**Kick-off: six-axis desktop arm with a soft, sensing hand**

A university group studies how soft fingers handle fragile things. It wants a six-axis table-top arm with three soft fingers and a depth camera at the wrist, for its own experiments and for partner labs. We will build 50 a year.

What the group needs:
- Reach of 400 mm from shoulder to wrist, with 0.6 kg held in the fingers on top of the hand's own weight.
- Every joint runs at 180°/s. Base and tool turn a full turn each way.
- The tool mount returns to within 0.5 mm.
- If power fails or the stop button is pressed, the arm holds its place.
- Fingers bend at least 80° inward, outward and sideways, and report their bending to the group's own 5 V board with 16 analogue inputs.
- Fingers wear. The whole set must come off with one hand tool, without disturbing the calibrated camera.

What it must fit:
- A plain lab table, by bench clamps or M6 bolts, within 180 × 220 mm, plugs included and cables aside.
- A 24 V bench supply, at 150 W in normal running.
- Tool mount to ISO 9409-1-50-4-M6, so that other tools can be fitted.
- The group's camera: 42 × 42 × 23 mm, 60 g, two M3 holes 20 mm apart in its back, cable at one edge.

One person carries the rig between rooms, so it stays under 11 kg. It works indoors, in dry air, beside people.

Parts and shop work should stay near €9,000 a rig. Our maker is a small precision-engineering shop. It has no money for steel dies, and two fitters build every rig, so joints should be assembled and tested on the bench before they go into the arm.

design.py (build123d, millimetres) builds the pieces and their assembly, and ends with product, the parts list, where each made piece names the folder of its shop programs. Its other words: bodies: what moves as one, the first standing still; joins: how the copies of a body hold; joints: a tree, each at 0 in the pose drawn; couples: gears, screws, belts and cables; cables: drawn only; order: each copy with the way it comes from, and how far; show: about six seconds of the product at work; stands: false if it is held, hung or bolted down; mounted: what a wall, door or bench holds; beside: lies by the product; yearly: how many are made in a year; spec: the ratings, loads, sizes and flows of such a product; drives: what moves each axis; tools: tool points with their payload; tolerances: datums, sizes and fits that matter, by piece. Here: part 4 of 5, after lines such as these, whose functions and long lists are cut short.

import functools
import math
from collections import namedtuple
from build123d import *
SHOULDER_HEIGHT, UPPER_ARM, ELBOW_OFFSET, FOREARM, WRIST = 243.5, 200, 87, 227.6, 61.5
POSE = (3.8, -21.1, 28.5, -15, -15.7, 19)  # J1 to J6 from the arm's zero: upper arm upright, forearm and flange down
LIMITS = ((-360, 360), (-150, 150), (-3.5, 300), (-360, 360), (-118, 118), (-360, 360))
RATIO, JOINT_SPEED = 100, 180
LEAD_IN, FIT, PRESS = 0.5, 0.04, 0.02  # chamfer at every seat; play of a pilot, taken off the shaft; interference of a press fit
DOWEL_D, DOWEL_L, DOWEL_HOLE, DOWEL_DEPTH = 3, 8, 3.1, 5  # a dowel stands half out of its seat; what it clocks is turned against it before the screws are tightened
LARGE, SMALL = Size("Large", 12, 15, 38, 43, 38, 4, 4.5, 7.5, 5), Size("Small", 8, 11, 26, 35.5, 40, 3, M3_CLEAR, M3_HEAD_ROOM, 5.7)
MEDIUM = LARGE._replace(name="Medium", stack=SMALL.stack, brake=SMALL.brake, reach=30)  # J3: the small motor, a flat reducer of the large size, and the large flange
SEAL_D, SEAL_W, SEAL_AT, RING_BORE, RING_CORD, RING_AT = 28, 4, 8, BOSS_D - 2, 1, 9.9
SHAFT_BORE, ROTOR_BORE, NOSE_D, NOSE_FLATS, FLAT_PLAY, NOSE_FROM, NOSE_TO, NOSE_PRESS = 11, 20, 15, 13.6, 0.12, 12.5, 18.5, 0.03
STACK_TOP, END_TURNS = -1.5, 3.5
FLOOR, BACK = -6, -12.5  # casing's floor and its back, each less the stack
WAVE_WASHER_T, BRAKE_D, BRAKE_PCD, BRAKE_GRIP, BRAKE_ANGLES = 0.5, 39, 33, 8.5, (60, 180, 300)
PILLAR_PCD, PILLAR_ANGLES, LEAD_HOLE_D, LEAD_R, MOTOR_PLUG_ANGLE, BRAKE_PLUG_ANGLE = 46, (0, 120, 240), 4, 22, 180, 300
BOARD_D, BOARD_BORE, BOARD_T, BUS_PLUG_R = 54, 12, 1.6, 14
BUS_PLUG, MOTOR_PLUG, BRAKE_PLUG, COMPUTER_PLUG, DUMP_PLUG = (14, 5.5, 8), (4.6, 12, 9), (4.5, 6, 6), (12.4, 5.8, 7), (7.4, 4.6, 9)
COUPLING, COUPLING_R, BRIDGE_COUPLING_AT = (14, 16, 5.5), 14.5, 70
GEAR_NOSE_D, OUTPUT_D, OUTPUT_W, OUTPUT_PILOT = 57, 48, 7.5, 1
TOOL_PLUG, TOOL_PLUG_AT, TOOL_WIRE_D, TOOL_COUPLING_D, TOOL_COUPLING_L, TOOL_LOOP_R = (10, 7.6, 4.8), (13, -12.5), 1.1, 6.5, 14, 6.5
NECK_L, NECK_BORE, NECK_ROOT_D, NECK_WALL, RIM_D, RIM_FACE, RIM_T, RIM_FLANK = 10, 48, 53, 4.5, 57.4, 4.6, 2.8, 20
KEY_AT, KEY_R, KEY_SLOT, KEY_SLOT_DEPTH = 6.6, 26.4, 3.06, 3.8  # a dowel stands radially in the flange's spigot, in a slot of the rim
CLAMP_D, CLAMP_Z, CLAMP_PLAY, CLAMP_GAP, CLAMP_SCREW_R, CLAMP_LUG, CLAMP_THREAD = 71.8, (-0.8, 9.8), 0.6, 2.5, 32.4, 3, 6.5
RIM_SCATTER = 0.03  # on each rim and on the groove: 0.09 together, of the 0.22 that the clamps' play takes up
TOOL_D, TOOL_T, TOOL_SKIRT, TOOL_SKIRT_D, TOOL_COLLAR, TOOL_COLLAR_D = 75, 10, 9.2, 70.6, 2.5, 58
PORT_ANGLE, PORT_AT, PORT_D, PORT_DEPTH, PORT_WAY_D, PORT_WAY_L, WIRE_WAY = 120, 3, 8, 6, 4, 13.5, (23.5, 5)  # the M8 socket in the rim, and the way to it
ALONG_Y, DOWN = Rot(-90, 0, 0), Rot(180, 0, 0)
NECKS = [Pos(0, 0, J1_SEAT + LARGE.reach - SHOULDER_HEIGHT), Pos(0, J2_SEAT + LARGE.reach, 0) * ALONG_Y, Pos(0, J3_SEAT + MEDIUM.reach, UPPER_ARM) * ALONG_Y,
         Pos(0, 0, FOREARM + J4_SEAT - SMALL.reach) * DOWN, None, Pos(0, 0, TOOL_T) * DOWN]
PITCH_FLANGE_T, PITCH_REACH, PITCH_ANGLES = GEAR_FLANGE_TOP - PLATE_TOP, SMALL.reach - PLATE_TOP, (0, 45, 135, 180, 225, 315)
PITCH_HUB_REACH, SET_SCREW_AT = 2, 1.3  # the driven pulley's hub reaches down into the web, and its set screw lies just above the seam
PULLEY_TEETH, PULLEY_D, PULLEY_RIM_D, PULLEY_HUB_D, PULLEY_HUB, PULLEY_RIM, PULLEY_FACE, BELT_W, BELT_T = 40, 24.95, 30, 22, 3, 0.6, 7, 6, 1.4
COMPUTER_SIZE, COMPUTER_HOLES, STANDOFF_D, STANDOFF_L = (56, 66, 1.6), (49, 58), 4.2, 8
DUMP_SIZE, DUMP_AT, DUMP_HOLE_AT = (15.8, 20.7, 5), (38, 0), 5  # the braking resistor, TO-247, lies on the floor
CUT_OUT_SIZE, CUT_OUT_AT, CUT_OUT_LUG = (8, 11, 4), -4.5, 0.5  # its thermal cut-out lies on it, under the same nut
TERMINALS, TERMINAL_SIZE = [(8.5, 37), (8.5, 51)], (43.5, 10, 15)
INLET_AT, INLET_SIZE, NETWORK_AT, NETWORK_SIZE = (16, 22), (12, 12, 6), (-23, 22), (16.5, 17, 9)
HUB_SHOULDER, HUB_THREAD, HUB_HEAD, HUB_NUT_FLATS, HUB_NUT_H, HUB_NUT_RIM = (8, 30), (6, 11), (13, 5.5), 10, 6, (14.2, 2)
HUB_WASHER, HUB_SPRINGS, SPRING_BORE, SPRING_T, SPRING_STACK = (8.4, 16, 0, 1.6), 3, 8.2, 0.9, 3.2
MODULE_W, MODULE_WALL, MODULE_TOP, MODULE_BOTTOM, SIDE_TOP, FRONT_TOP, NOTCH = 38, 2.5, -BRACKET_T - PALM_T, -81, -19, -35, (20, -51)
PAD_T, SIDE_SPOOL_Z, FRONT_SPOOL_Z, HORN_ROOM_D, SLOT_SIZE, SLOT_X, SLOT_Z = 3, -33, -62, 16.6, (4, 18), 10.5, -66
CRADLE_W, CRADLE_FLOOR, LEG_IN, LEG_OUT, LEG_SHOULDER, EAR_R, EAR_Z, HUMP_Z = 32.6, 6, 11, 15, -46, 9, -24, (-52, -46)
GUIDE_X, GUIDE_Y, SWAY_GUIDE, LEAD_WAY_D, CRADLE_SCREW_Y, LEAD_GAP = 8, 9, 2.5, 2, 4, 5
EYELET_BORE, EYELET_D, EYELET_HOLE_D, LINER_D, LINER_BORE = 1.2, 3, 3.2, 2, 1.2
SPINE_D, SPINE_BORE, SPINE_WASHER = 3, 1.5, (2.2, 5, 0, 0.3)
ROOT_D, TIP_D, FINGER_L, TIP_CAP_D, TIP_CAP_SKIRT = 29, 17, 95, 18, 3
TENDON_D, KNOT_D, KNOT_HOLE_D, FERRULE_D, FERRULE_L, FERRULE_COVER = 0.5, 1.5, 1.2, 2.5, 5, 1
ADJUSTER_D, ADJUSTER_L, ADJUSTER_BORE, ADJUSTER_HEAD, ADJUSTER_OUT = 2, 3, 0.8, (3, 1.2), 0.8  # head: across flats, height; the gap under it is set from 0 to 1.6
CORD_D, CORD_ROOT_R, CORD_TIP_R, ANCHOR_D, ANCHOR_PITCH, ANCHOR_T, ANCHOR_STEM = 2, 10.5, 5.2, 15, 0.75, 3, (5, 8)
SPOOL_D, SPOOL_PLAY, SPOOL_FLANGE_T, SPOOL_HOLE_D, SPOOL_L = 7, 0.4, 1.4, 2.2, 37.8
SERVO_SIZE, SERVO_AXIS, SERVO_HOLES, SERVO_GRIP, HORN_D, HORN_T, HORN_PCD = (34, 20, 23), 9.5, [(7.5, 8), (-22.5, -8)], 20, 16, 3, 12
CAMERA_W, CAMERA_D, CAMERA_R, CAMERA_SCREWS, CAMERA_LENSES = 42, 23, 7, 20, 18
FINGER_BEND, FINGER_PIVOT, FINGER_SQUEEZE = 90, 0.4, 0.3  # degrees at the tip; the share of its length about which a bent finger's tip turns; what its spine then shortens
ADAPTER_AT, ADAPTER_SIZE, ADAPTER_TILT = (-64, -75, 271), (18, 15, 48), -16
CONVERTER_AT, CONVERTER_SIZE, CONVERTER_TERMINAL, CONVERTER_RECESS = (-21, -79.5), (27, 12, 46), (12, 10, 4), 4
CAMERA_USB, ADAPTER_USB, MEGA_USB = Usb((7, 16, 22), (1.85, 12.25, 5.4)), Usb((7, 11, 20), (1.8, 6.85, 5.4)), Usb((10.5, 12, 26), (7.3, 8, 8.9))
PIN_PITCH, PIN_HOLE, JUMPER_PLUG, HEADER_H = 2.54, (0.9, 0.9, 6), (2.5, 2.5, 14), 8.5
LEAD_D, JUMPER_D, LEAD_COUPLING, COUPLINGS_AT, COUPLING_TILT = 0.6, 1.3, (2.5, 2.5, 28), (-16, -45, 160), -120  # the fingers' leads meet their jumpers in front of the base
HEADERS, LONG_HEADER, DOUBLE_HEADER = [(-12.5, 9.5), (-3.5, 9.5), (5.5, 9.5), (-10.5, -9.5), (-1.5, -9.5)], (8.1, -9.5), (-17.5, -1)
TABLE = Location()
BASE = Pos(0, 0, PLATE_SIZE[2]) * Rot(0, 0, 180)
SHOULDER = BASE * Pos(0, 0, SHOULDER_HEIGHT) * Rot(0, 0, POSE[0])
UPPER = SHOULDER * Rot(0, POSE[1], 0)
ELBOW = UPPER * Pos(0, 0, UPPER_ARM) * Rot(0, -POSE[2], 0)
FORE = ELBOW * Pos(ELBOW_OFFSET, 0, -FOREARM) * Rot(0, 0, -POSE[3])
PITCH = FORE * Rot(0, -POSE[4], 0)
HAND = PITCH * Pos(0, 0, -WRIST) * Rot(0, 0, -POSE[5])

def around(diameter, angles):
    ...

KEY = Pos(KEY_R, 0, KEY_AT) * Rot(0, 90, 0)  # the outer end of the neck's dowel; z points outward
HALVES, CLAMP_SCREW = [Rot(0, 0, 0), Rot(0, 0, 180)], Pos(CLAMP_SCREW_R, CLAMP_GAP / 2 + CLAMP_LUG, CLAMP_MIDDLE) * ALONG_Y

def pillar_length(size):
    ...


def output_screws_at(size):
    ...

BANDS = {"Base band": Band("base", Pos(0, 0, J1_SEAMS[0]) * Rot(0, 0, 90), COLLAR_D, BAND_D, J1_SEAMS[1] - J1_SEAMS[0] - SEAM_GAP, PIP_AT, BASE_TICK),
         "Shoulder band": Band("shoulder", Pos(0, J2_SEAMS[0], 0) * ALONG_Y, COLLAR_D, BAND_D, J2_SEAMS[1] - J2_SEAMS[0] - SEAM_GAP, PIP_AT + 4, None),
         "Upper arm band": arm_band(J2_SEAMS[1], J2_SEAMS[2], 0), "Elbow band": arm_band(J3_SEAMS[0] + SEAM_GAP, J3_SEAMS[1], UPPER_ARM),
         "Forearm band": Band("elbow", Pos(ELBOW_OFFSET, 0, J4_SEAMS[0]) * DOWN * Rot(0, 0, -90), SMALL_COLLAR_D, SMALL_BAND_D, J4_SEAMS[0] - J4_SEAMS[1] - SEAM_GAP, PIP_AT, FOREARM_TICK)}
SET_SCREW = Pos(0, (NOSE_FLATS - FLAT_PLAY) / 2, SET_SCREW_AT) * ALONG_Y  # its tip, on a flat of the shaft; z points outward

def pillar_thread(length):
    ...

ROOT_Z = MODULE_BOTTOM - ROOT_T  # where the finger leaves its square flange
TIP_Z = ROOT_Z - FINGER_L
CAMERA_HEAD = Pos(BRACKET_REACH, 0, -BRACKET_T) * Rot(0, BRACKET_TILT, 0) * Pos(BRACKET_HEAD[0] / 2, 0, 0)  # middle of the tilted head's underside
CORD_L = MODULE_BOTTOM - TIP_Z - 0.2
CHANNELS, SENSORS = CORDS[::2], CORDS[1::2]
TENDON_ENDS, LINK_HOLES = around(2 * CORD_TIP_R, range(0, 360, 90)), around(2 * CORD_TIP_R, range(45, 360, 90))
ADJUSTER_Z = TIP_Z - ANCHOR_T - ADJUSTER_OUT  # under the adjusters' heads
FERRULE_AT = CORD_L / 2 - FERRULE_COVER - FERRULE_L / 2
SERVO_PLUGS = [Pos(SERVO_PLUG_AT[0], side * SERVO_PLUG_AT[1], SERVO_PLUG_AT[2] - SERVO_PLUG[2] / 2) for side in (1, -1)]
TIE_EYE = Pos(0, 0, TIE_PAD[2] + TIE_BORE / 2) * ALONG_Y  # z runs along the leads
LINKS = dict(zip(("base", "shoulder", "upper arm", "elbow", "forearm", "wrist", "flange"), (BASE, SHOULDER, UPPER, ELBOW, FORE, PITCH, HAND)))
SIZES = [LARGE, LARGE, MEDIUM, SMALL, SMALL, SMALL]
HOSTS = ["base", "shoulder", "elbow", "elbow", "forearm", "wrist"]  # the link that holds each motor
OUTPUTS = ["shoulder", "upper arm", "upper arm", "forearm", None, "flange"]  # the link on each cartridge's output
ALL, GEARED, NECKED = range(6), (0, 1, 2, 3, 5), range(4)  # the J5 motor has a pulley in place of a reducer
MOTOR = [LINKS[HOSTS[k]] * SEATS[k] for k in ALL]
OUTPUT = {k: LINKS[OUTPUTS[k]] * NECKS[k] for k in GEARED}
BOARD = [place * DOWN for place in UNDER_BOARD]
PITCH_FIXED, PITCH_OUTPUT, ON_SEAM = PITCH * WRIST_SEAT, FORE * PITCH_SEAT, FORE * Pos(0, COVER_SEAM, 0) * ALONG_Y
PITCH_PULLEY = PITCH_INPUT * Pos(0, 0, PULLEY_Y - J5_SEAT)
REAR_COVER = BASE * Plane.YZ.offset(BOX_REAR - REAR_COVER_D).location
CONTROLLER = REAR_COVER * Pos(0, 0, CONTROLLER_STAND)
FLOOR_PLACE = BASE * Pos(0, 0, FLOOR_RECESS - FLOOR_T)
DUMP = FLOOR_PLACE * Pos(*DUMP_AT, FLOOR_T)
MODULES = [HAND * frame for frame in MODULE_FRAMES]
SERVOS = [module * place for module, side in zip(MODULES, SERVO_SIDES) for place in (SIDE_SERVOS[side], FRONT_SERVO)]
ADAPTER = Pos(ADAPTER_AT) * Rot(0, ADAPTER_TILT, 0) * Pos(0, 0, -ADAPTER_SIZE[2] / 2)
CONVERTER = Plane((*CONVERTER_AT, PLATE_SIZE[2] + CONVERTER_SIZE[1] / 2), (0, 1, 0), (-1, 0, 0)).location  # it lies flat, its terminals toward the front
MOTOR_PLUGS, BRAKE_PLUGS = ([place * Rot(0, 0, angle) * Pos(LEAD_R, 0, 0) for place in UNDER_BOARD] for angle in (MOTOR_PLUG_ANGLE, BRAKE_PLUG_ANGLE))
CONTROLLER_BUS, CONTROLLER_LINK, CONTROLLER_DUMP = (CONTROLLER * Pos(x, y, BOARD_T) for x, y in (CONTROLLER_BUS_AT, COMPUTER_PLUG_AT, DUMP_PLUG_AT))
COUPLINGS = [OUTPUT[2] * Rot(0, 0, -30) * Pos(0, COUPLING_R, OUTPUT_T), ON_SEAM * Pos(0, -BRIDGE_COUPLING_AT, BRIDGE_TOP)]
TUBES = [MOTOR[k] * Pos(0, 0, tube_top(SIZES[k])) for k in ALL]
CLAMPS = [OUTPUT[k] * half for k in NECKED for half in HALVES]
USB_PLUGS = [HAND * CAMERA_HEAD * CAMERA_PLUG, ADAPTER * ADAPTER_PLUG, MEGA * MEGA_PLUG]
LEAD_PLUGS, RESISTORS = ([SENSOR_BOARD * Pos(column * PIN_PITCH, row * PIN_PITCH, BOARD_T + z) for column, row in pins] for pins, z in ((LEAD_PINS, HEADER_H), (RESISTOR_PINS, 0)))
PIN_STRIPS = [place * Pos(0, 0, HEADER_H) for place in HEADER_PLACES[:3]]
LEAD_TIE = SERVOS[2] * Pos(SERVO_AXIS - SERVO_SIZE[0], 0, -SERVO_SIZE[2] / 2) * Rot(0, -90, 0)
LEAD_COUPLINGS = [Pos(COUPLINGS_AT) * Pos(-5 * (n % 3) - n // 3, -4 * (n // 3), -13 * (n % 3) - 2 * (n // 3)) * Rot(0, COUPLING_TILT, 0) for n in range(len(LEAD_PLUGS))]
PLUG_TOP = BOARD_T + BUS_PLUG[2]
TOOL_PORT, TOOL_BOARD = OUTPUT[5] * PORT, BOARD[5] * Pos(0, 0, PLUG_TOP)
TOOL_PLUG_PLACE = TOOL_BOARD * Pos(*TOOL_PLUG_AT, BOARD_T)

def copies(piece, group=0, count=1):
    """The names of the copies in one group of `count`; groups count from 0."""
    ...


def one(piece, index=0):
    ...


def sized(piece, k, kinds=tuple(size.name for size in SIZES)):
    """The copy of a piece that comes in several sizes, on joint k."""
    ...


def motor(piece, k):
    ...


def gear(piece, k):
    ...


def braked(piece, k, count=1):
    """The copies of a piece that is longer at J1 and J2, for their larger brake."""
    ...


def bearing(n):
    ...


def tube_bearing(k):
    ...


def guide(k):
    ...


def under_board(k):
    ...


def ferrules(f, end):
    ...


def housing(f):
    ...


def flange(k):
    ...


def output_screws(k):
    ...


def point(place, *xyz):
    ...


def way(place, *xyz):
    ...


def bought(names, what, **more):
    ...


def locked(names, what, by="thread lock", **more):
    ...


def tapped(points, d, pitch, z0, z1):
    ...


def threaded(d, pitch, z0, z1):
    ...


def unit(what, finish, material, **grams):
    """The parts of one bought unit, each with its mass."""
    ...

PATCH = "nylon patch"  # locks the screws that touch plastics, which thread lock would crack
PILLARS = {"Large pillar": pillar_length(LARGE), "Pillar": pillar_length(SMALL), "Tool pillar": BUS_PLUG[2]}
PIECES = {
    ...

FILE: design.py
    **unit("moulded plug of a USB cable, type B", "#2a56b0 plastic", "PVC", Sensor_computer_plug=6), **unit("cable grommet for a hole of 4", "black rubber", "rubber NBR", Lead_grommet=0.05),
    **unit("cable tie 2.5 wide on an adhesive mount", "black plastic", "PA6", Lead_tie=0.6), **unit("pin and socket of a jumper wire, 2.54 pitch", "black plastic", "PA6", Lead_coupling=0.2),
    **unit("flanged sleeve 6.4 x 8 x 5.8", "steel", "steel", Palm_sleeve=0.9),
    **bought("Bearing inner ring, Bearing outer ring", "BEARING 6803"), **bought("O-ring", f"ORING {RING_BORE}x{RING_CORD}"),
    **locked("Foot screw", "ISO4762 M5x14", finish="steel"), **locked("Floor screw", "ISO7045 M3x6"), **locked("Computer screw, Board screw", "ISO7045 M2.5x6"),

    **locked("Small output screw, Web screw, Clamp screw", "ISO4762 M3x10"), **locked("Pitch reducer screw", "ISO4762 M3x12"), **locked("Pulley set screw", "ISO4026 M3x4"),
    **locked("Large output screw", "ISO4762 M4x10"), **locked("Tie screw", "ISO4762 M3x14"),
    **locked("Mount screw", "ISO4762 M3x20"), **locked("Brake screw, Pitch motor screw", "ISO4762 M2.5x14"), **locked("Plate screw", "ISO4762 M3x6"),
    **locked("Rear cover screw", "ISO4762 M3x10", PATCH), **locked("Bridge screw", "ISO4762 M3x16", PATCH), **locked("Palm screw", "ISO4762 M6x14", PATCH),
    **locked("Camera screw", "ISO4762 M3x8", PATCH, finish="blackened steel"), **locked("Module screw", "ISO4762 M4x10", PATCH, finish="blackened steel"),
    **bought("Standoff", f"STANDOFF M2.5x{STANDOFF_L}"), **bought("Pitch motor washer", "ISO7089 M2.5"), **bought("Tool dowel", "ISO2338 6x12"), **bought("Hub insert", "INSERT M4x6"),
    **bought("Seat dowel, Output dowel, Neck dowel, Hub dowel, Module dowel", f"ISO2338 {DOWEL_D}x{DOWEL_L}"),
    **bought("Hub washer", "ISO7089 M8"), **bought("Spine washer", "ISO7089 M2"), **locked("Resistor screw", "ISO7045 M3x12", PATCH), **bought("Resistor nut", "ISO4032 M3"),
    **bought("Controller screw", "TAPPING 2.9x8"), **bought("Cover screw", "TAPPING 2.9x16"), **bought("Cradle screw", "TAPPING 2x8"),
    **bought("Servo screw", "TAPPING 2x25", finish="blackened steel"), **bought("Spool screw", "ISO4762 M2x4")}
for name, size, top in (*((size.name, size, OUTPUT_PILOT) for size in (LARGE, MEDIUM, SMALL)), ("Pitch", SMALL, PITCH_REACH + OUTPUT_PILOT)):
    PIECES[f"{name} flexspline"]["threads"] = tapped(output_screws_at(size), size.screw, {3: 0.5, 4: 0.7}[size.screw], top, top - 7)
PIECES["Tool socket"]["threads"] = threaded(PORT_D, 0.5, 0, -4.5)
for name, length in PILLARS.items():
    PIECES[name]["threads"] = tapped([(0, 0)], 2.5, 0.45, -length, pillar_thread(length) - length) + threaded(2.5, 0.45, 0, 5)
PIECES["Pitch pulley"]["threads"] = [{"male": False, "d": 3, "pitch": 0.5, "from": [0, PULLEY_HUB_D / 2, SET_SCREW_AT], "to": [0, NOSE_FLATS / 2, SET_SCREW_AT]}]
PIECES["Hub screw"]["threads"] = threaded(HUB_THREAD[0], 1, -HUB_SHOULDER[1], -HUB_SHOULDER[1] - HUB_THREAD[1])
PIECES["Hub nut"]["threads"] = tapped([(0, 0)], HUB_THREAD[0], 1, 0, HUB_NUT_H)
PIECES["Tendon adjuster"]["threads"] = threaded(ADJUSTER_D, 0.4, 0, -ADJUSTER_L)
PIECES["Tip anchor"]["threads"] = threaded(ANCHOR_D, ANCHOR_PITCH, TIP_Z - ANCHOR_T, TIP_Z) + tapped(TENDON_ENDS, ADJUSTER_D, 0.4, TIP_Z - ANCHOR_T, TIP_Z)
PIECES["Tip cap"]["threads"] = tapped([(0, 0)], ANCHOR_D, ANCHOR_PITCH, 0, -TIP_CAP_SKIRT)
PIECES["Servo horn"]["threads"] = tapped(around(HORN_PCD, (0, 180)), 2, 0.4, HORN_T, 0.2)  # the spool's screws take nearly all of the horn's thickness
PIECES["Camera"]["threads"] = tapped(around(CAMERA_SCREWS, (0, 180)), 3, 0.5, 0, -5)
for name in ("Wave washer", "Bore snap ring", "Shaft snap ring"):
    PIECES[name]["flexible"] = True


def neck_tolerances(*joints):
    """A link's rim is held between its face and the flank of its groove."""
    rim = (RIM_D + NECK_ROOT_D) / 4
    return {"general": "ISO 2768-mK", "datums": [point(NECKS[joints[0]], -rim, 0, RIM_FACE), point(NECKS[joints[0]], -NECK_BORE / 2, 0, KEY_AT)],
            "features": [{"at": point(NECKS[k], -rim, 0, RIM_FACE + RIM_T), "place": RIM_SCATTER} for k in joints]}


# A flange's flank is cut in one chucking with its inner face, and a clamp's with the tool that cuts its groove's flat wall; both are gauged over pins, as closely as the rims
TOLERANCES = {"Shoulder": neck_tolerances(0), "Upper arm": neck_tolerances(1, 2), "Forearm": neck_tolerances(3),
              **{f"{size.name} output flange": {"general": "ISO 2768-mK", "datums": [[0, (RIM_D + NECK_BORE) / 4, RIM_FACE], [0, (NECK_BORE - FIT) / 2, KEY_AT]],
                                                "features": [{"at": [0, (NECK_ROOT_D + OUTPUT_D) / 4, 0], "place": RIM_SCATTER}]} for size in (LARGE, SMALL)}}

# ---- Bodies, joins and joints
BODIES = {"base": ["Mounting plate-1"], "shoulder": ["Shoulder-1", "Shoulder band-1"], "upper arm": ["Upper arm-1", "Upper arm band-1", "Elbow band-1", "Bus coupling-1"],
          "elbow": ["Elbow-1", "Forearm band-1"],
          "forearm": ["Forearm-1", "Forearm cover-1", "Strap-1", "Pitch flexspline-1", "Cable bridge-1", "Bus coupling-2", "Belt-1", one("Output dowel", 4), bearing(13)[0], one("Wave washer", 6),
                      *copies("Web screw", 0, 6), *copies("Plate screw", 0, 2), *copies("Pitch motor washer", 0, 4), *copies("Pitch motor screw", 0, 4),
                      *copies("Bridge screw", 0, 2), *copies("Cover screw", 0, 2)],
          "wrist": ["Wrist-1", "Pitch circular spline-1", "Pitch cable tube-1", tube_bearing(6)[1], one("Seat dowel", 4), *copies("Pitch reducer screw", 0, 6),
                    "Pitch back cover-1", "Pitch bush-1", one("O-ring", 4), bearing(12)[0], "Tool board-1", "Tool plug-1", *copies("Tool pillar", 0, 2)],
          "flange": ["Tool socket-1", "Tool coupling-1", "Lead tie-1", "Tool dowel-1", "Camera bracket-1", "Palm-1", "Camera-1", "Camera window-1", "Camera plug-1", *copies("Palm sleeve", 0, 4), *copies("Palm screw", 0, 4),
                     *copies("Camera screw", 0, 2), "Hub-1", "Hub nut-1", "Hub washer-1", "Hub screw-1", *copies("Hub spring", 0, HUB_SPRINGS), *copies("Hub dowel", 0, 2)],
          "J5 input": ["Pitch wave generator-1", "Pitch pulley-1", "Pulley set screw-1", bearing(12)[1], bearing(13)[1], tube_bearing(6)[0]],
          "adapter": ["Bus adapter-1", "Adapter plug-1"]}
JUMPERS, STRIPS = copies("Jumper plug", 0, len(LEAD_PLUGS)), copies("Pin strip", 0, len(PIN_STRIPS))
ON_SENSOR_BOARD = ["Lead socket-1", *copies("Divider resistor", 0, len(RESISTORS))]
USB_ENDS = {"Camera plug-1": "Camera-1", "Adapter plug-1": "Bus adapter-1", "Sensor computer plug-1": "Sensor computer-1"}
MEGA_HEADERS = [*copies("Pin header", 0, len(HEADERS)), "Long pin header-1", "Double pin header-1"]
CONTROLLER_PLUGS = ["Bus plug-13", "Computer plug-1", "Resistor plug-1"]
# Glue is epoxy; under the bus's couplings, the lead tie and the converter it is an adhesive pad, and in the tube bearings a retaining compound of medium strength, which lets go to a puller
JOINS = [*([name, "Floor-1", "press"] for name in copies("Standoff", 0, 4)), ["Tool dowel-1", "Camera bracket-1", "press"],
         *([name, "Tool board-1", "solder"] for name in ("Bus plug-11", "Tool plug-1")), ["Tool coupling-1", "Tool flange-1", "glue"],
         *([name, "Controller board-1", "solder"] for name in (*copies("Terminal block", 0, 2), "Power inlet-1", "Network socket-1", *CONTROLLER_PLUGS)),
         *([one(name), one(band.link.capitalize()), "clamp"] for name, band in BANDS.items() if band.seat != CLAMP_D),
         *([band, half, "clamp"] for k, band in ((1, "Upper arm band-1"), (2, "Elbow band-1")) for half in copies("Neck clamp", k, 2)),
         *([bearing(n)[1], "Pitch wave generator-1", "press"] for n in (12, 13)), [tube_bearing(6)[0], "Pitch pulley-1", "press"],
         *(["Pitch cable tube-1", seat, "glue"] for seat in ("Pitch back cover-1", tube_bearing(6)[1])), ["Pitch bush-1", "Pitch back cover-1", "press"],
         ["Bus coupling-1", flange(2), "glue"], ["Bus coupling-2", "Cable bridge-1", "glue"], *([name, "Hub-1", "press"] for name in copies("Hub dowel", 0, 2)),
         ["Strap-1", "Forearm-1", "tie"], ["Lead tie-1", "Servo case-3", "glue"], ["Converter terminal-1", "Converter-1", "press"], ["Converter-1", "Mounting plate-1", "glue"],
         *([name, "Sensor computer-1", "solder"] for name in MEGA_HEADERS), *([name, "Sensor board-1", "solder"] for name in ON_SENSOR_BOARD + STRIPS),
         *([name, one("Pin header", k), "press"] for k, name in enumerate(STRIPS)), *([name, "Lead socket-1", "press"] for name in JUMPERS), *([plug, socket, "press"] for plug, socket in USB_ENDS.items())]
JOINTS, COUPLES, DRIVES = [], [], []
# A brake holds 50 N m at J1 and J2, and 32 at the others. J2 asks 23.1 at worst, and from full speed downward its brake alone stops it in 8 to 14 degrees
TORQUES = [(24, 50), (24, 50), (16, 32), (5.4, 19), (5.4, 19), (5.4, 19)]  # rated by the reducer; peak as the controller limits it
AXES = [(0, 0, 1), (0, 1, 0), (0, -1, 0), (0, 0, -1), (0, -1, 0), (0, 0, -1)]
JOINT_CENTRES = [point(OUTPUT[k], 0, 0, 0) if k in GEARED else point(PITCH_OUTPUT, 0, 0, PITCH_REACH) for k in ALL]
for k in ALL:
    joint, rotor, inner, outer = f"J{k + 1}", f"J{k + 1} rotor", copies("Bearing inner ring", k, 2), copies("Bearing outer ring", k, 2)
    shaft, casing, plate, tube = motor("rotor shaft", k), motor("motor casing", k), one("Motor plate", k), sized("cable tube", k)
    on_nose = gear("wave generator", k) if k in GEARED else "Motor pulley-1"
    BODIES[HOSTS[k]] += [casing, plate, motor("stator", k), *outer, guide(k), *(one(piece, k) for piece in ("Wave washer", "Bore snap ring", "Lead grommet", "Drive board")), *under_board(k),
                         *copies("Bus plug", k, 2), *braked("Brake body", k), *copies("Brake screw", k, 3), *braked("Pillar", k, 3), *copies("Board screw", k, 3)]
    BODIES[rotor] = [shaft, motor("rotor", k), *inner, one("Shaft snap ring", k), *braked("Brake disc", k), one("Encoder ring", k), on_nose, tube_bearing(k)[0]]
    BODIES[OUTPUTS[k] or HOSTS[k]] += [tube, tube_bearing(k)[1]]
    JOINS += [[motor("stator", k), casing, "glue"], [motor("rotor", k), shaft, "glue"], [one("Lead grommet", k), casing, "press"], [guide(k), one("Drive board", k), "press"],
              *([name, one("Drive board", k), "solder"] for name in (*copies("Bus plug", k, 2), *under_board(k))),
              *([name, shaft, "press"] for name in (*inner, on_nose, one("Encoder ring", k))), [outer[0], plate, "press"], [tube_bearing(k)[0], on_nose, "press"],
              [tube, gear("flexspline", k), "glue"] if k in GEARED else [tube, guide(k), "press"], [tube, tube_bearing(k)[1], "glue"],
              [one("Seat dowel", k), one(HOSTS[k if k in GEARED else k + 1].capitalize()), "press"], [one("Output dowel", k), gear("flexspline", k), "press"]]
    if k in GEARED:
        g = GEARED.index(k)
        BODIES[HOSTS[k]] += [gear("circular spline", k), one("Shaft seal", g), one("O-ring", k), one("Seat dowel", k), *copies("Tie screw", g, 2), *copies("Mount screw", g, 8)]
        BODIES[OUTPUTS[k]] += [gear("flexspline", k), flange(k), one("Output dowel", k), *output_screws(k)]
        JOINS.append([one("Shaft seal", g), plate, "press"])
    if k in NECKED:
        BODIES[OUTPUTS[k]] += [one("Neck dowel", k), *copies("Neck clamp", k, 2), *copies("Clamp screw", k, 2)]
        JOINS += [[one("Neck dowel", k), flange(k), "press"], *([half, rim, "clamp"] for half in copies("Neck clamp", k, 2) for rim in (flange(k), one(OUTPUTS[k].capitalize())))]
    parent, child = list(LINKS)[k:k + 2]
    axis = way(LINKS[child], *AXES[k])
    JOINTS += [{"name": joint, "type": "hinge", "on": parent, "moves": child, "at": JOINT_CENTRES[k], "axis": axis, "range": [round(end - POSE[k], 1) for end in LIMITS[k]]},
               {"name": rotor, "type": "hinge", "on": HOSTS[k], "moves": rotor, "at": point(MOTOR[k], 0, 0, 0), "axis": axis}]
    # The J3 motor sits in the link that it moves; J5 is driven at its circular spline, which adds one turn
    COUPLES.append({"follows": rotor if k in GEARED else "J5 input", "drive": joint, "ratio": {2: RATIO, 4: RATIO + 1}.get(k, -RATIO),
                    "between": [gear("wave generator", k), gear("flexspline" if k in GEARED else "circular spline", k)], "unit": True})
    DRIVES.append({"joint": joint, "by": [motor("stator", k), motor("rotor", k)], "rated": TORQUES[k][0], "peak": TORQUES[k][1], "speed": JOINT_SPEED, "brake": True})
JOINTS.append({"name": "J5 input", "type": "hinge", "on": "forearm", "moves": "J5 input", "at": JOINT_CENTRES[4], "axis": way(PITCH, *AXES[4])})
COUPLES.append({"follows": "J5 rotor", "drive": "J5 input", "between": ["Motor pulley-1", "Pitch pulley-1"], "belt": "Belt-1"})

# The adapter dangles freely in its cables
JOINTS.append({"name": "adapter swing", "type": "hinge", "on": "forearm", "moves": "adapter", "at": point(ADAPTER, 0, 0, ADAPTER_SIZE[2]), "axis": [0, 1, 0], "slack": True})

# Its spine keeps its length, so that the spool pays out on one side what it takes in on the other, within 0.6; the tendons' stretch at their 8 N of set tension takes up half of that
SPOOL_TURN = round(math.degrees((math.radians(FINGER_BEND) * (CORD_ROOT_R + CORD_TIP_R) + 2 * FINGER_SQUEEZE) / (SPOOL_D + TENDON_D)))
for f, module in enumerate(MODULES):
    name, finger, anchor = f"finger {f + 1}", one("Finger", f), one("Tip anchor", f)
    BODIES["flange"] += [housing(f), *(one(piece, f) for piece in ("Module screw", "Hub insert", "Cradle", "Spine washer", "Root plate")), *ferrules(f, 0), *copies("Eyelet", f, 6), *copies("Module dowel", f, 2),
                         *copies("Cradle screw", f, 2), *copies("Servo case", f, 2), *copies("Servo socket", f, 4), *copies("Servo screw", f, 4)]
    BODIES[f"{name} section"], BODIES[f"{name} tip"] = ferrules(f, 1), [finger, anchor, one("Tip cap", f), *copies("Tendon adjuster", f, 4)]
    JOINS += [*([finger, insert, "overmould"] for insert in (anchor, *ferrules(f, 0), *ferrules(f, 1))),
              [one("Root plate", f), one("Cradle", f), "glue"], *([name, "Hub-1", "press"] for name in (one("Hub insert", f), *copies("Module dowel", f, 2))),
              *([eyelet, one("Cradle", f), "glue"] for eyelet in copies("Eyelet", f, 6))]
    for s, move, on, moves, about in ((2 * f + 1, "sway", f"{name} section", f"{name} tip", (1, 0, 0)), (2 * f, "curl", "flange", f"{name} section", (0, 1, 0))):
        spool = f"{name} {move} spool"
        BODIES[spool] = [one("Servo horn", s), one("Spool", s), *copies("Spool screw", s, 2)]
        JOINTS += [{"name": spool, "type": "hinge", "on": "flange", "moves": spool, "at": point(SERVOS[s], 0, 0, 0), "axis": way(module, *about), "range": [-SPOOL_TURN, SPOOL_TURN]},
                   {"name": f"{name} {move}", "type": "hinge", "on": on, "moves": moves, "at": point(module, 0, 0, ROOT_Z - FINGER_PIVOT * FINGER_L), "axis": way(module, *about),
                    "range": [-FINGER_BEND, FINGER_BEND], "flexes": finger}]
        COUPLES.append({"follows": f"{name} {move}", "drive": spool, "ratio": FINGER_BEND / SPOOL_TURN, "cable": True})
        DRIVES.append({"joint": spool, "by": [one("Servo case", s), one("Servo horn", s)], "rated": 0.19, "peak": 0.93, "speed": 480})  # peak is its stall; see the rails


# ---- Order of assembly
# The mandrels are drawn out of liners and spine after the cure. Return lead and tendons are threaded later; each tendon is knotted on its adjuster and tensioned by it
# Every bearing is pressed by the ring that is tight, and wave generator, motor pulley and encoder ring while the shaft's other end stands on the anvil
# Each reducer gets its dowel while it is still empty: a tubular anvil enters the flexspline's cup and backs its floor, so that no force passes the rollers
# Wiring: a cartridge gets the lead through its tube on the bench, and then that lead's plug. Each lead is long enough to reach out of the next link's mouth,
#   where it is plugged into the next cartridge before that is seated; the spare length coils up behind it. The two leads that pass two tubes are parted by a coupling:
#   one is closed at the J3 flange before the clamps go on, the other on the cable bridge. J6 is seated first, and its lead is threaded through the J5 reducer.
#   Once the J6 cartridge is screwed down, the tool's lead is drawn 35 out of its tube and coupled to the flange; it slides back into its loop as the flange goes on
def put(names, place=TABLE, side=(0, 0, 1), travel=30, **more):
    return {"put": [names] if isinstance(names, str) else names, "from": way(place, *side), "travel": travel, **more}


def group(name, first, *steps):
    return {"group": name, "steps": [{"put": [first] if isinstance(first, str) else first}, *steps]}


BEHIND = (0, 0, -1)


def sprung(name):
    return {"put": [name], "in_place": "opened"}


def cartridge(k):
    """Builds one motor with its brake, encoder and board and, but for J5, its reducer."""
    place, name, g = MOTOR[k], f"J{k + 1}", GEARED.index(k) if k in GEARED else None
    on_nose, screws = gear("wave generator", k) if k in GEARED else "Motor pulley-1", copies("Board screw", k, 3)
    seals = [put(one("Shaft seal", g), place, travel=15), put(one("O-ring", k), place, travel=12)] if k in GEARED else []
    aside = [group(f"{name} plate", one("Motor plate", k), put(bearing(2 * k), place, travel=15), sprung(one("Bore snap ring", k))),
             group(f"{name} nose", on_nose, put(tube_bearing(k), place, travel=8)),
             group(f"{name} shaft", motor("rotor shaft", k), put(motor("rotor", k), place), put(bearing(2 * k + 1), place, BEHIND, 30), put(f"@{name} plate", place, travel=20),
                   sprung(one("Shaft snap ring", k)), *seals, put(f"@{name} nose", place, travel=10)),
             group(f"{name} board", one("Drive board", k), put(under_board(k), place, travel=8), put(copies("Bus plug", k, 2), place, BEHIND, 5), put(guide(k), place, travel=8))]
    steps = [put(one("Lead grommet", k), place, BEHIND, 10), put(one("Wave washer", k), place, travel=35), put(motor("stator", k), place), put(f"@{name} shaft", place, travel=55),
             put(braked("Brake body", k) + braked("Brake disc", k), place, BEHIND, 25), put(copies("Brake screw", k, 3), place, BEHIND), put(one("Encoder ring", k), place, BEHIND, 12)]
    if k in GEARED:
        fitted = [put(one("Neck dowel", k), OUTPUT[k] * KEY, travel=10)] if k in NECKED else [put("Tool socket-1", TOOL_PORT, travel=10), put("Tool coupling-1", place, BEHIND, 15)]
        aside += [group(f"{name} output", flange(k), *fitted), group(f"{name} reducer", [gear("circular spline", k), gear("flexspline", k)], put(one("Output dowel", k), place, travel=6))]
        steps += [put(f"@{name} reducer", place, travel=20), put(copies("Tie screw", g, 2), place)]
    else:
        steps.append(put(copies("Plate screw", 0, 2), place, travel=12))
    steps += [put(braked("Pillar", k, 3), place, BEHIND), put(f"@{name} board", place, BEHIND, 10)]
    if k == 5:
        aside.append(group("tool board", "Tool board-1", put("Tool plug-1", place, BEHIND, 5)))
        steps += [put(copies("Tool pillar", 0, 2), place, BEHIND, 10), put("@tool board", place, BEHIND, 10)]
    return [*aside, group(name, motor("motor casing", k), *steps, put(screws, place, BEHIND, 20), put(sized("cable tube", k), place, travel=95))]


def seated(k):
    return [put(one("Seat dowel", k), MOTOR[k]), put(f"@J{k + 1}", MOTOR[k], travel=75), put(copies("Mount screw", GEARED.index(k), 8), MOTOR[k], travel=45),
            put(f"@J{k + 1} output", MOTOR[k], travel=15), put(output_screws(k), MOTOR[k], travel=15)]


def necked(k, *bands):
    halves = [put(one("Neck clamp", n), CLAMPS[n], (0, 1, 0), 45) for n in (2 * k, 2 * k + 1)]
    screws = [put(one("Clamp screw", n), CLAMPS[n] * CLAMP_SCREW, travel=25) for n in (2 * k, 2 * k + 1)]
    return [*halves, *screws, *(sprung(one(band)) for band in bands)]


def finger_module(f):
    module, name = MODULES[f], f"finger {f + 1}"
    servos = [group(f"servo {s + 1}", [one("Servo case", s), one("Servo horn", s), *copies("Servo socket", s, 2)], put(one("Spool", s), SERVOS[s], travel=8),
                    put(copies("Spool screw", s, 2), SERVOS[s], travel=40)) for s in (2 * f, 2 * f + 1)]
    fitted = [step for s in (2 * f, 2 * f + 1) for step in (put(f"@servo {s + 1}", SERVOS[s], BEHIND, 45), put(copies("Servo screw", s, 2), SERVOS[s], BEHIND))]
    return [*servos, group(f"{name} body", one("Finger", f), put([one("Tip anchor", f), *ferrules(f, 0), *ferrules(f, 1)], module, BEHIND, 110)),
            group(f"{name} root", one("Cradle", f), put(copies("Eyelet", f, 6)[:4], module, BEHIND, 8), put(copies("Eyelet", f, 6)[4:], module, travel=35),
                  put(one("Spine washer", f), module, BEHIND, 5), put(f"@{name} body", module, BEHIND, 10), put(one("Root plate", f), module, BEHIND, 110)),
            group(name, housing(f), put(f"@{name} root", module, BEHIND, 70), put(copies("Cradle screw", f, 2), module, (-1, 0, 0), 10), *fitted,
                  put(copies("Tendon adjuster", f, 4), module, BEHIND, 6), put(one("Tip cap", f), module, BEHIND, 8))]


ORDER = [
    *(step for k in ALL for step in cartridge(k)),
    group("floor", "Floor-1", put(copies("Standoff", 0, 4), side=BEHIND, travel=10), put("Braking resistor-1", travel=10), put("Resistor screw-1", side=BEHIND, travel=14),
          put("Thermal cut-out-1", travel=10), put("Resistor nut-1", travel=10), put("Computer-1", travel=10), put(copies("Computer screw", 0, 4), travel=15)),
    group("controller", "Controller board-1", put([*copies("Terminal block", 0, 2), "Power inlet-1", "Network socket-1"], CONTROLLER, BEHIND, 10),
          put(CONTROLLER_PLUGS, CONTROLLER, travel=10)),
    group("rear cover", "Rear cover-1", put("@controller", CONTROLLER, travel=40), put(copies("Controller screw", 0, 4), CONTROLLER, travel=20)),
    group("base", "Base-1", put("@floor", side=BEHIND), put(copies("Floor screw", 0, 4), side=BEHIND, travel=12), put("@rear cover", CONTROLLER, BEHIND),
          put(copies("Rear cover screw", 0, 4), CONTROLLER, BEHIND)),
    group("elbow", "Elbow-1", *seated(2), put("Bus coupling-1", MOTOR[2], travel=5), *seated(3)),
    group("pitch input", "Pitch wave generator-1", put(bearing(12), PITCH_FIXED, BEHIND, 8), put(bearing(13), PITCH_FIXED, travel=20)),
    group("pitch back cover", "Pitch back cover-1", put("Pitch bush-1", PITCH_FIXED, BEHIND, 5), put(one("O-ring", 4), PITCH_FIXED, travel=8), put("Pitch cable tube-1", PITCH_FIXED, travel=10)),
    group("pitch reducer", ["Pitch circular spline-1", "Pitch flexspline-1"], put(one("Output dowel", 4), PITCH_FIXED, travel=6), put(one("Wave washer", 6), PITCH_FIXED, BEHIND, 20),
          put("@pitch input", PITCH_FIXED, BEHIND, 32), put("@pitch back cover", PITCH_FIXED, BEHIND, 40)),
    group("wrist", "Wrist-1", *seated(5), put(one("Seat dowel", 4), PITCH_FIXED, travel=10), put("@pitch reducer", PITCH_FIXED, travel=15),
          put(copies("Pitch reducer screw", 0, 6), PITCH_FIXED)),
    group("pitch pulley", "Pitch pulley-1", put(tube_bearing(6), ON_SEAM, travel=8)),
    {"put": ["Mounting plate-1"]}, put("@base", travel=10), put(copies("Foot screw", 0, 4), travel=80),
    *seated(0), put("Shoulder-1", MOTOR[0], travel=15), *necked(0, "Base band"),
    *seated(1), put("Upper arm-1", MOTOR[1], travel=15), *necked(1, "Shoulder band", "Upper arm band"),
    put("@elbow", MOTOR[2], BEHIND, 15), *necked(2, "Elbow band"),
    put("Forearm-1", MOTOR[3], travel=15), *necked(3, "Forearm band"),
    put("@wrist", ON_SEAM, BEHIND, 35), put(copies("Web screw", 0, 6), ON_SEAM, travel=20), put("@pitch pulley", ON_SEAM, travel=15),
    put("Pulley set screw-1", PITCH_PULLEY * SET_SCREW, travel=8),
    put("@J5", ON_SEAM, travel=65), put(copies("Pitch motor washer", 0, 4), ON_SEAM), put(copies("Pitch motor screw", 0, 4), ON_SEAM), {"put": ["Belt-1"], "in_place": "wound"},
    put("Cable bridge-1", ON_SEAM, travel=20), put(copies("Bridge screw", 0, 2), ON_SEAM, travel=25), put("Bus coupling-2", ON_SEAM, travel=5),
    put("Forearm cover-1", ON_SEAM, travel=25), put(copies("Cover screw", 0, 2), ON_SEAM, BEHIND, 20), {"put": ["Strap-1"], "in_place": "tied"},
    *(step for f in range(3) for step in finger_module(f)),
    group("hand", "Hub-1", put(copies("Hub dowel", 0, 2), HAND, travel=6), *(put([one("Hub insert", f), *copies("Module dowel", f, 2)], MODULES[f], (1, 0, 0), 8) for f in range(3)),
          *(step for f in range(3) for step in (put(f"@finger {f + 1}", MODULES[f], (1, 0, 0), 60), put(one("Module screw", f), MODULES[f], (1, 0, 0), 80)))),
    group("bracket", "Camera bracket-1", put("Tool dowel-1", HAND, travel=10)), group("palm", "Palm-1", put("Hub nut-1", HAND, travel=8)),
    group("hub screw", "Hub screw-1", *(put(name, HAND, travel=45) for name in (*copies("Hub spring", 0, HUB_SPRINGS), "Hub washer-1"))),
    put("@bracket", HAND, BEHIND, 10), put("@palm", HAND, BEHIND, 10), put(copies("Palm sleeve", 0, 4), HAND, BEHIND, 15), put(copies("Palm screw", 0, 4), HAND, BEHIND, 20),
    put("@hand", HAND, BEHIND, 10), put("@hub screw", HAND, BEHIND, 200),
    put(["Camera-1", "Camera window-1"], HAND * CAMERA_HEAD, BEHIND, 15), put(copies("Camera screw", 0, 2), HAND * CAMERA_HEAD, travel=12), put("Lead tie-1", LEAD_TIE, travel=10),
    group("sensor board", "Sensor board-1", put(STRIPS, side=BEHIND, travel=5), put(ON_SENSOR_BOARD, travel=5)),
    put(["Sensor computer-1", *MEGA_HEADERS], travel=15), put("@sensor board", travel=15), put("Bus adapter-1", side=(0, -1, 0)), put(["Converter-1", "Converter terminal-1"], travel=10),
    put(JUMPERS[::2], travel=10), put(JUMPERS[1::2], travel=10), *(put(name, place, travel=45) for name, place in zip(USB_ENDS, USB_PLUGS)),
    {"put": copies("Lead coupling", 0, len(LEAD_COUPLINGS)), "in_place": "threaded"}]

# ---- Cables. A station is a body, a frame, and points in that frame: (x, y, z), or (x, y, z, heading) where the heading is fixed
UP, DOWNWARD, PLUS_X, MINUS_X, PLUS_Y, MINUS_Y = (0, 0, 1), (0, 0, -1), (1, 0, 0), (-1, 0, 0), (0, 1, 0), (0, -1, 0)
BLACK = "black rubber"
# The bus's wires in FEP, each with its diameter and its place in the row: 24 V and 0 V (AWG 18), the brakes' rail (AWG 22), and RS-485, whose twisted pair is drawn as one wire
BUS_WIRES = [("#b3231c plastic", 1.8, -2.65), ("black plastic", 1.8, -0.7), ("#d9792a plastic", 1.3, 1), ("#2a56b0 plastic", 1.8, 2.7)]
COLOURS = [f"{colour} plastic" for colour in ("#9c2a24", "#1f7a5c", "#2a56b0", "#d9792a", "#5a3f96", "#d6c43a", "#5c3a2c", "#e8e8e4", "#1d8f9c", "#222222", "#8a8d90", "#b0405a")]


def cable(d, finish, *stations, beside=0):
    """A smooth cable through its stations; `beside` shifts it along each frame's x."""
    stops = [(body, place * Pos(beside, 0, 0), spot) for body, place, *spots in stations for spot in spots]
    at = [Vector(point(place, *spot[:3])) for _, place, spot in stops]
    runs = [(b - a).normalized() for a, b in zip(at, at[1:])]
    free = [way(TABLE, *(a + b)) for a, b in zip(runs[:1] + runs, runs + runs[-1:])]
    return {"d": d, "finish": finish, "through": [[body, point(place, *spot[:3]), way(place, *spot[3]) if len(spot) > 3 else heading] for (body, place, spot), heading in zip(stops, free)]}


def into_plug(k, side):
    return HOSTS[k], BOARD[k], (0, side * BUS_PLUG_R, PLUG_TOP, DOWNWARD)


def through_tube(k, side):
    """From a bus plug over into the cartridge's tube, and out at its far end."""
    bend = BUS_PLUG_R / 2
    return [(HOSTS[k], BOARD[k], (0, side * BUS_PLUG_R, PLUG_TOP, UP), (0, side * bend, PLUG_TOP + bend, (0, -side, 0)), (0, 0, PLUG_TOP, DOWNWARD), (0, 0, 0, DOWNWARD)),
            (OUTPUTS[k] or HOSTS[k], TUBES[k], (0, 0, 0, UP))]


def coil(body, place, radius, angles, z0, z1):
    """A lead's spare length, wound about a frame's z through the angles given."""
    turned = math.radians(angles[-1] - angles[0])
    heading = (0, math.copysign(radius, turned), (z1 - z0) / abs(turned))
    return [(body, place * Rot(0, 0, angle), (radius, 0, z0 + (z1 - z0) * k / (len(angles) - 1), heading)) for k, angle in enumerate(angles)]


def tool_cables():
    """Four fine-stranded cores, the pair drawn as one, run from the tool board through a slack loop and twist in the J6 tube. Beyond their coupling they are potted in the flange's groove"""
    to_port, high, cables = OUTPUT[5] * Rot(0, 0, PORT_ANGLE - 90), PLUG_TOP + BOARD_T + TOOL_PLUG[2] / 2, []
    for k, (finish, _, _) in enumerate(BUS_WIRES[:2] + BUS_WIRES[3:]):
        x, groove = (k - 1) * (TOOL_WIRE_D + 0.05), PORT_AT - 0.6
        loop = coil("wrist", BOARD[5] * Pos(TOOL_PLUG_AT[0] - TOOL_LOOP_R, 0, 0), TOOL_LOOP_R + x, range(0, 361, 90), high, high + 4)
        cables += [cable(TOOL_WIRE_D, finish, ("wrist", TOOL_PLUG_PLACE, (2 * (k - 1), TOOL_PLUG[1] / 2, TOOL_PLUG[2] / 2, PLUS_Y)), *loop,
                         ("wrist", BOARD[5], (TOOL_PLUG_AT[0] / 2 + 1, TOOL_LOOP_R + x, high + 5, MINUS_X), (0, x, PLUG_TOP - 1, DOWNWARD), (0, x, 0, DOWNWARD)),
                         ("flange", OUTPUT[5], (0, -x, OUTPUT_PILOT - TOOL_COUPLING_L, UP))),
                   cable(TOOL_WIRE_D, finish, ("flange", to_port, (x, WIRE_WAY[1] / 2 - 0.3, groove, PLUS_Y), (x, WIRE_WAY[0] + 3, groove, PLUS_Y), (x, TOOL_D / 2 - 4.5, PORT_AT, PLUS_Y)))]
    return cables

def arm_cables():
    """The bus from board to board, each motor's and brake's leads, and those in the base"""
    high, long = COUPLING[2] / 2, COUPLING[1] / 2
    runs = [[("base", CONTROLLER_BUS, (0, 0, BUS_PLUG[2], UP)), *coil("base", BASE, 28, range(270, 541, 90), 48, 44), ("base", BASE * Rot(0, 0, 180), (6, 18, 54)),
             ("base", BOARD[0] * Rot(0, 0, 180), (0, -BUS_PLUG_R, PLUG_TOP, DOWNWARD))],
            [*through_tube(0, -1), ("shoulder", SHOULDER, (0, 0, -72, UP), (1, 8, -61, PLUS_Y)), *coil("shoulder", SHOULDER, 19, range(135, 406, 90), -57, -45),
             ("shoulder", SHOULDER * Rot(0, 0, 180), (8, -6, -41, PLUS_Y), (0, 23, -26, UP), (0, 23, -21, UP)), ("shoulder", BOARD[1] * Rot(0, 0, 180), (0, BUS_PLUG_R, PLUG_TOP, DOWNWARD))],
            [*through_tube(1, 1), ("upper arm", UPPER, (0, 104, 6), (0, 130, 38)), *coil("upper arm", UPPER * Pos(0, 123, 0), 15, range(90, 451, 90), 66, 126),
             ("upper arm", UPPER, (0, 130, 158), (0, 100, 186)), ("upper arm", COUPLINGS[0], (0, 4, COUPLING[2], DOWNWARD))],
            [*through_tube(2, -1), ("upper arm", COUPLINGS[0], (0, -long, high, PLUS_Y))],
            [("elbow", BOARD[2], (0, BUS_PLUG_R, PLUG_TOP, UP)), ("elbow", ELBOW * Rot(0, 90, 0), (-13.5, -34, 9, UP), (-13, -29, 26)),
             *coil("elbow", ELBOW * Pos(0, -3, 2) * Rot(0, 90, 0), 17, range(270, 541, 90), 43, 53),
             ("elbow", ELBOW * Rot(0, 0, -90), (BUS_PLUG_R, ELBOW_OFFSET - 10, 9, PLUS_Y)), into_plug(3, -1)],
            [*through_tube(3, 1), ("forearm", FORE, (0, 0, 140, DOWNWARD), (0, -10, 128)), *coil("forearm", FORE * Pos(0, 0, 101) * ALONG_Y, 15, range(315, 556, 80), -23, -18), into_plug(4, 1)],
            [*through_tube(4, -1), ("forearm", FORE, (0, 81, 89, DOWNWARD)), ("forearm", COUPLINGS[1], (0, -long, high, PLUS_Y))],
            [("forearm", COUPLINGS[1], (0, long, high, PLUS_Y)), ("forearm", FORE, (0, 78, 35, DOWNWARD), (0, 81, 6.3, DOWNWARD), (0, 74.7, 0, MINUS_Y)),
             ("wrist", PITCH, (0, 33.5, 0, MINUS_Y), (0, 27.8, 5.7, UP), (0, 28.8, 15, UP), (0, 29, 22.6, UP), (0, 21.5, 30.1, MINUS_Y)), into_plug(5, 1)]]
    cables = [cable(d, finish, *run, beside=beside) for run in runs for finish, d, beside in BUS_WIRES]
    for k in ALL:
        cables.append(cable(3, BLACK, (HOSTS[k], MOTOR_PLUGS[k], (0, 0, STACK_TOP - END_TURNS - BACK + pillar_length(SIZES[k])), (0, 0, MOTOR_PLUG[2]))))
        bend = LEAD_R - BRAKE_D / 2
        cables += [cable(0.8, COLOURS[0], (HOSTS[k], BRAKE_PLUGS[k], (-bend, y, 11 + bend, PLUS_X), (0, y, 11, DOWNWARD), (0, y, BRAKE_PLUG[2], DOWNWARD))) for y in (1, -1)]
    leg, switch = (-DUMP_SIZE[1] / 2, DUMP_SIZE[2] / 2), (CUT_OUT_AT - CUT_OUT_SIZE[1] / 2, DUMP_SIZE[2] + CUT_OUT_SIZE[2] / 2)
    cables += [cable(1.6, COLOURS[7], ("base", CONTROLLER_DUMP, (1.75 * side, 0, DUMP_PLUG[2], UP)), ("base", BASE, (-10, -39 + 1.75 * side, 56, PLUS_X), (28 + 2 * side, -28, 26)),
                     ("base", DUMP, (*end, PLUS_Y))) for side, end in ((1, (-2, *switch)), (-1, (5.4, *leg)))]
    cables.append(cable(1.6, COLOURS[7], ("base", DUMP, (2, *switch, MINUS_Y), (-1.7, -19, 4.8, MINUS_X), (-5.4, *leg, PLUS_Y))))
    return [*cables, cable(3, BLACK, ("base", CONTROLLER_LINK, (0, 0, COMPUTER_PLUG[2], UP), (2, 0, 22)),
                           ("base", FLOOR_PLACE, (3 - COMPUTER_SIZE[0] / 2, -10, STANDOFF_L + 14, DOWNWARD), (3 - COMPUTER_SIZE[0] / 2, -10, STANDOFF_L + 9, DOWNWARD)))]


def rear_cables():
    """The 24 V pair at the inlet, and the stop button's lead at the upper terminal block."""
    inlet, stop = REAR_COVER * Pos(*INLET_AT, -INLET_SIZE[2]), REAR_COVER * Pos(TERMINALS[1][0] - 12.25, TERMINALS[1][1], -TERMINAL_SIZE[2])
    pair = [cable(2.4, finish, ("base", inlet, (x, 0, 0, DOWNWARD), (x + 6, -10, -22), (x + 22, -28.8, -52, DOWNWARD))) for finish, x in ((COLOURS[0], 2.54), (COLOURS[5], -2.54))]
    return [*pair, cable(3.5, BLACK, ("base", stop, (0, 0, 0, DOWNWARD), (6, -20, -23), (20, -57.2, -54, DOWNWARD)))]


def finger_cables(f):
    """Four tendons of braided line, good for 180 N at a knot, each in a liner of open-wound steel wire; a spine of nylon tube, which bends but keeps the finger's length;
    four conductive rubber cords, and the links from their far ends to the return lead."""
    name, module, wound, floor = f"finger {f + 1}", MODULES[f], (SPOOL_D + TENDON_D) / 2, MODULE_BOTTOM + CRADLE_FLOOR
    head = ADJUSTER_Z - ADJUSTER_HEAD[1]
    cables = [cable(SPINE_D, COLOURS[7], ("flange", module, (0, 0, MODULE_BOTTOM)), (f"{name} tip", module, (0, 0, TIP_Z + ANCHOR_STEM[1])))]
    for k, place in enumerate(CHANNELS):
        (u, v), = around(2, [90 * k])
        if k % 2:
            start = [(f"{name} sway spool", module, (v * SWAY_GUIDE, v * wound, FRONT_SPOOL_Z, DOWNWARD))]
        else:
            start = [(f"{name} curl spool", module, (u * wound, u * GUIDE_Y, SIDE_SPOOL_Z, DOWNWARD)), ("flange", module, *((u * GUIDE_X, u * GUIDE_Y, z, DOWNWARD) for z in HUMP_Z[::-1]))]
        cables.append(cable(TENDON_D, COLOURS[7], *start, ("flange", module, (u * CORD_ROOT_R, v * CORD_ROOT_R, floor, DOWNWARD)), ("flange", module * place, (0, 0, FERRULE_AT, DOWNWARD)),
                            (f"{name} section", module * place, (0, 0, -FERRULE_AT, DOWNWARD)), (f"{name} tip", module, *((*TENDON_ENDS[k], z, DOWNWARD) for z in (TIP_Z, head)))))
        cables.append(cable(KNOT_D, COLOURS[7], (f"{name} tip", module, *((*TENDON_ENDS[k], z) for z in (head, head - KNOT_D)))))
        cables.append(cable(LINER_D, "steel", ("flange", module * place, (0, 0, CORD_L / 2)), (f"{name} section", module * place, (0, 0, -CORD_L / 2))))
    for k, place in enumerate(SENSORS):
        cables += [cable(CORD_D, BLACK, ("flange", module * place, (0, 0, FERRULE_AT)), (f"{name} section", module * place, (0, 0, -FERRULE_AT))),
                   cable(0.4, "copper", (f"{name} tip", module * Rot(0, 0, 45 + 90 * k) * Pos(0, 0, TIP_Z), (CORD_TIP_R, 0, FERRULE_COVER, DOWNWARD), (CORD_TIP_R, 0, -ANCHOR_T, DOWNWARD),
                                         (CORD_TIP_R / 2, 0, -ANCHOR_T - CORD_TIP_R / 2, MINUS_X), (0, 0, -ANCHOR_T, UP)))]
    return cables


def sensor_leads(f):
    """Five thin leads leave each finger behind its spools and run round the palm to the tie, which takes their pull. They hang in a loop to their couplings, and jumpers go on to the sensors' board:
    670 or more from the tie, where the work over the table asks 550.
    The four of the sensors are potted in the cradle's floor. The return lies loose in the spine, where the finger neither stretches nor shortens, and in a slack bow above it."""
    module, floor, cables = MODULES[f], MODULE_BOTTOM + CRADLE_FLOOR, []
    for k, (x, y) in enumerate([*around(2 * CORD_ROOT_R, (45, 135, 225, 315)), (0, 0)]):
        n, lane = 4 * f + k if k < 4 else 12 + f, (8.5, 6, -6, -8.5, 7.2)[k]
        start = ("flange", module, (x, y, MODULE_BOTTOM - FERRULE_COVER, UP)) if k < 4 else (f"finger {f + 1} tip", module, (0, 0, TIP_Z - ANCHOR_T, UP))
        rim = {0: (90, 120), 1: (), 2: (270, 240, 210, 180)}[f]
        sag, spread, colour = 7 * n % 15, 4 * n % 15 - 7, COLOURS[n % 12]
        (u, v), = around(math.sqrt(n + 0.5), [137.5 * n])
        cables.append(cable(LEAD_D, colour, start,
                            ("flange", module, *([(0, 0, MODULE_BOTTOM, UP)] if k == 4 else []), (x, y, floor, UP), ((x - 13) / 2, lane, -68), (-13, lane, HUMP_Z[0], UP), (-13, lane, -26, UP),
                             (-6, lane, -16, PLUS_X), (4, lane, -15)),
                            ("flange", HAND, *((*around(92 + 2.4 * k, [angle])[0], -13) for angle in rim), (u - 58, 28 + 2 * v, -12 - n % 3)),
                            ("flange", LEAD_TIE * TIE_EYE, (u, v, 6, DOWNWARD), (u, v, -3, DOWNWARD)),
                            ("base", TABLE, (-152 + sag, -38 + spread, 205)), *coil("base", Pos(-116 + spread, -14, 150 + 2 * spread) * Rot(3 * sag - 10, 3 * spread, 0), 38 + n / 2, range(225, 631, 81), 14, -14),
                            ("base", TABLE, (-80 + sag, -54 + spread / 2, 168 + spread), (-44 + sag, -51 + spread / 2, 196 - sag, PLUS_X)),
                            ("base", LEAD_COUPLINGS[n], (12, 0, -14, MINUS_X), (0, 0, 0, UP), (0, 0, LEAD_COUPLING[2] / 2, UP))))
        cables.append(cable(JUMPER_D, colour, ("base", LEAD_COUPLINGS[n], (0, 0, LEAD_COUPLING[2] / 2, UP), (0, 0, LEAD_COUPLING[2], UP)), ("base", TABLE, (-84 + sag, -78 + spread, 108 - 2 * sag), (-119 + spread, -18, 55 + n % 4 * 4)),
                            ("base", LEAD_PLUGS[n], (0, -24, 36 + n % 3 * 4), (0, 0, JUMPER_PLUG[2], DOWNWARD))))
    return cables


def servo_socket(s, side, heading, pin=0):
    return "flange", SERVOS[s] * SERVO_PLUGS[side], (2.5 * pin, 0, 0, heading)


def round_hand(*spots):
    """Points by radius, angle and height about the hand's axis."""
    return ("flange", HAND, *((*around(2 * r, [angle])[0], z) for r, angle, z in spots))


SERVO_CHAIN = [((0, 0), (2, 1), [(71, 120, -45)]), ((2, 0), (3, 1), [(80, 131, -27), (98, 152, -40), (100, 169, -52)]),  # from (servo, socket), to, by way of
               ((3, 0), (1, 0), [(98, 164, -73), (74, 140, -82), (66, 112, -83), (78, 84, -80), (98, 63, -73)]),
               ((1, 1), (5, 1), [(97, 44, -53), (70, 10, -52), (72, -25, -52), (97, -57, -53)]), ((5, 0), (4, 1), [(98, 284, -67), (84, 256, -48)])]


SERVO_LOOP = [(-162, -88, 302), (-190, -104, 288), (-206, -126, 268), (-194, -136, 248), (-172, -120, 244), (-172, -96, 256)]  # the slack between strap and hand


def hand_cables():
    """The servos' bus, from socket to socket, the cables that hang from the strap, and the USB cables on the table."""
    # They hang free, with slack for the work over the table but not for the joints' whole ranges; here their points are tied to the nearest body
    # The USB cables and the converter's lead are 2 m long, and run on loose from where they reach the table
    cables = [cable(2.4, BLACK, servo_socket(*a, DOWNWARD), round_hand(*between), servo_socket(*b, UP)) for a, b, between in SERVO_CHAIN]
    for pin in (-1, 0, 1):  # 5 V, 0 V and data
        cables.append(cable(1.4, BLACK, ("adapter", ADAPTER, (4 * pin, -3, ADAPTER_SIZE[2], UP)), ("forearm", TABLE, (-81 + 2 * pin, -77, 324 + pin), (-97, -75 - 1.5 * pin, 333, MINUS_X), (-114, -79 - 1.5 * pin, 324)),
                            ("flange", TABLE, *((x, y - 1.5 * pin, z) for x, y, z in SERVO_LOOP)), servo_socket(0, 1, UP, pin)))
    for pin, finish in ((-1, COLOURS[0]), (1, BLACK)):
        # 5 V for the servos; the slack that the work over the table asks is coiled beside the plate
        cables.append(cable(1.6, finish, ("base", CONVERTER, (2.5 * pin, 0, CONVERTER_TERMINAL[2], UP)), ("base", TABLE, (-40 - 1.2 * pin, -98, 12, MINUS_Y)),
                            *coil("base", Pos(0, -140, 0), 40 + 1.2 * pin, range(180, 721, 90), 9, 1.5),
                            ("base", TABLE, (44 + 1.2 * pin, -112, 3), (36 + pin, -104 + pin, 50), (2, -98 + pin, 130), (-29, -91 + pin, 205)),
                            ("adapter", ADAPTER, (12, 3 + pin, 0), (14, 3 + pin, ADAPTER_SIZE[2], UP), (8, 3 + pin, ADAPTER_SIZE[2] + 6, MINUS_X), (2, 3 + pin, ADAPTER_SIZE[2], DOWNWARD))))
    cables += [cable(4, BLACK, ("base", CONVERTER, (-6, 0, -CONVERTER_SIZE[2], DOWNWARD)), ("base", TABLE, (46, -89, 13), (66, -88, 11), (86, -85, 3), (110, -84, 2, PLUS_X))),
               cable(3.5, BLACK, ("adapter", USB_PLUGS[1], (0, 0, ADAPTER_USB.body[2], UP)), ("base", TABLE, (-24, -63, 174), (6, -66, 116), (40, -70, 64), (76, -72, 12), (115, -74, 2, PLUS_X))),
               cable(5, BLACK, ("flange", USB_PLUGS[0], (0, 0, CAMERA_USB.body[2], UP)), ("flange", HAND, (86, 0, 6), (60, -8, 5), (30, -33, 5), (-15, -42, 3), (-66, -30, -8), (-98, -14, -30)),
                     ("base", TABLE, (-109, -32, 183), (-67, -62, 143), (-10, -66, 88), (50, -84, 30), (110, -94, 2.5, PLUS_X))),
               cable(4.5, COLOURS[2], ("base", USB_PLUGS[2], (0, 0, MEGA_USB.body[2], UP)), ("base", TABLE, (10, 140, 2.3), (100, 110, 2.3)))]
    return cables
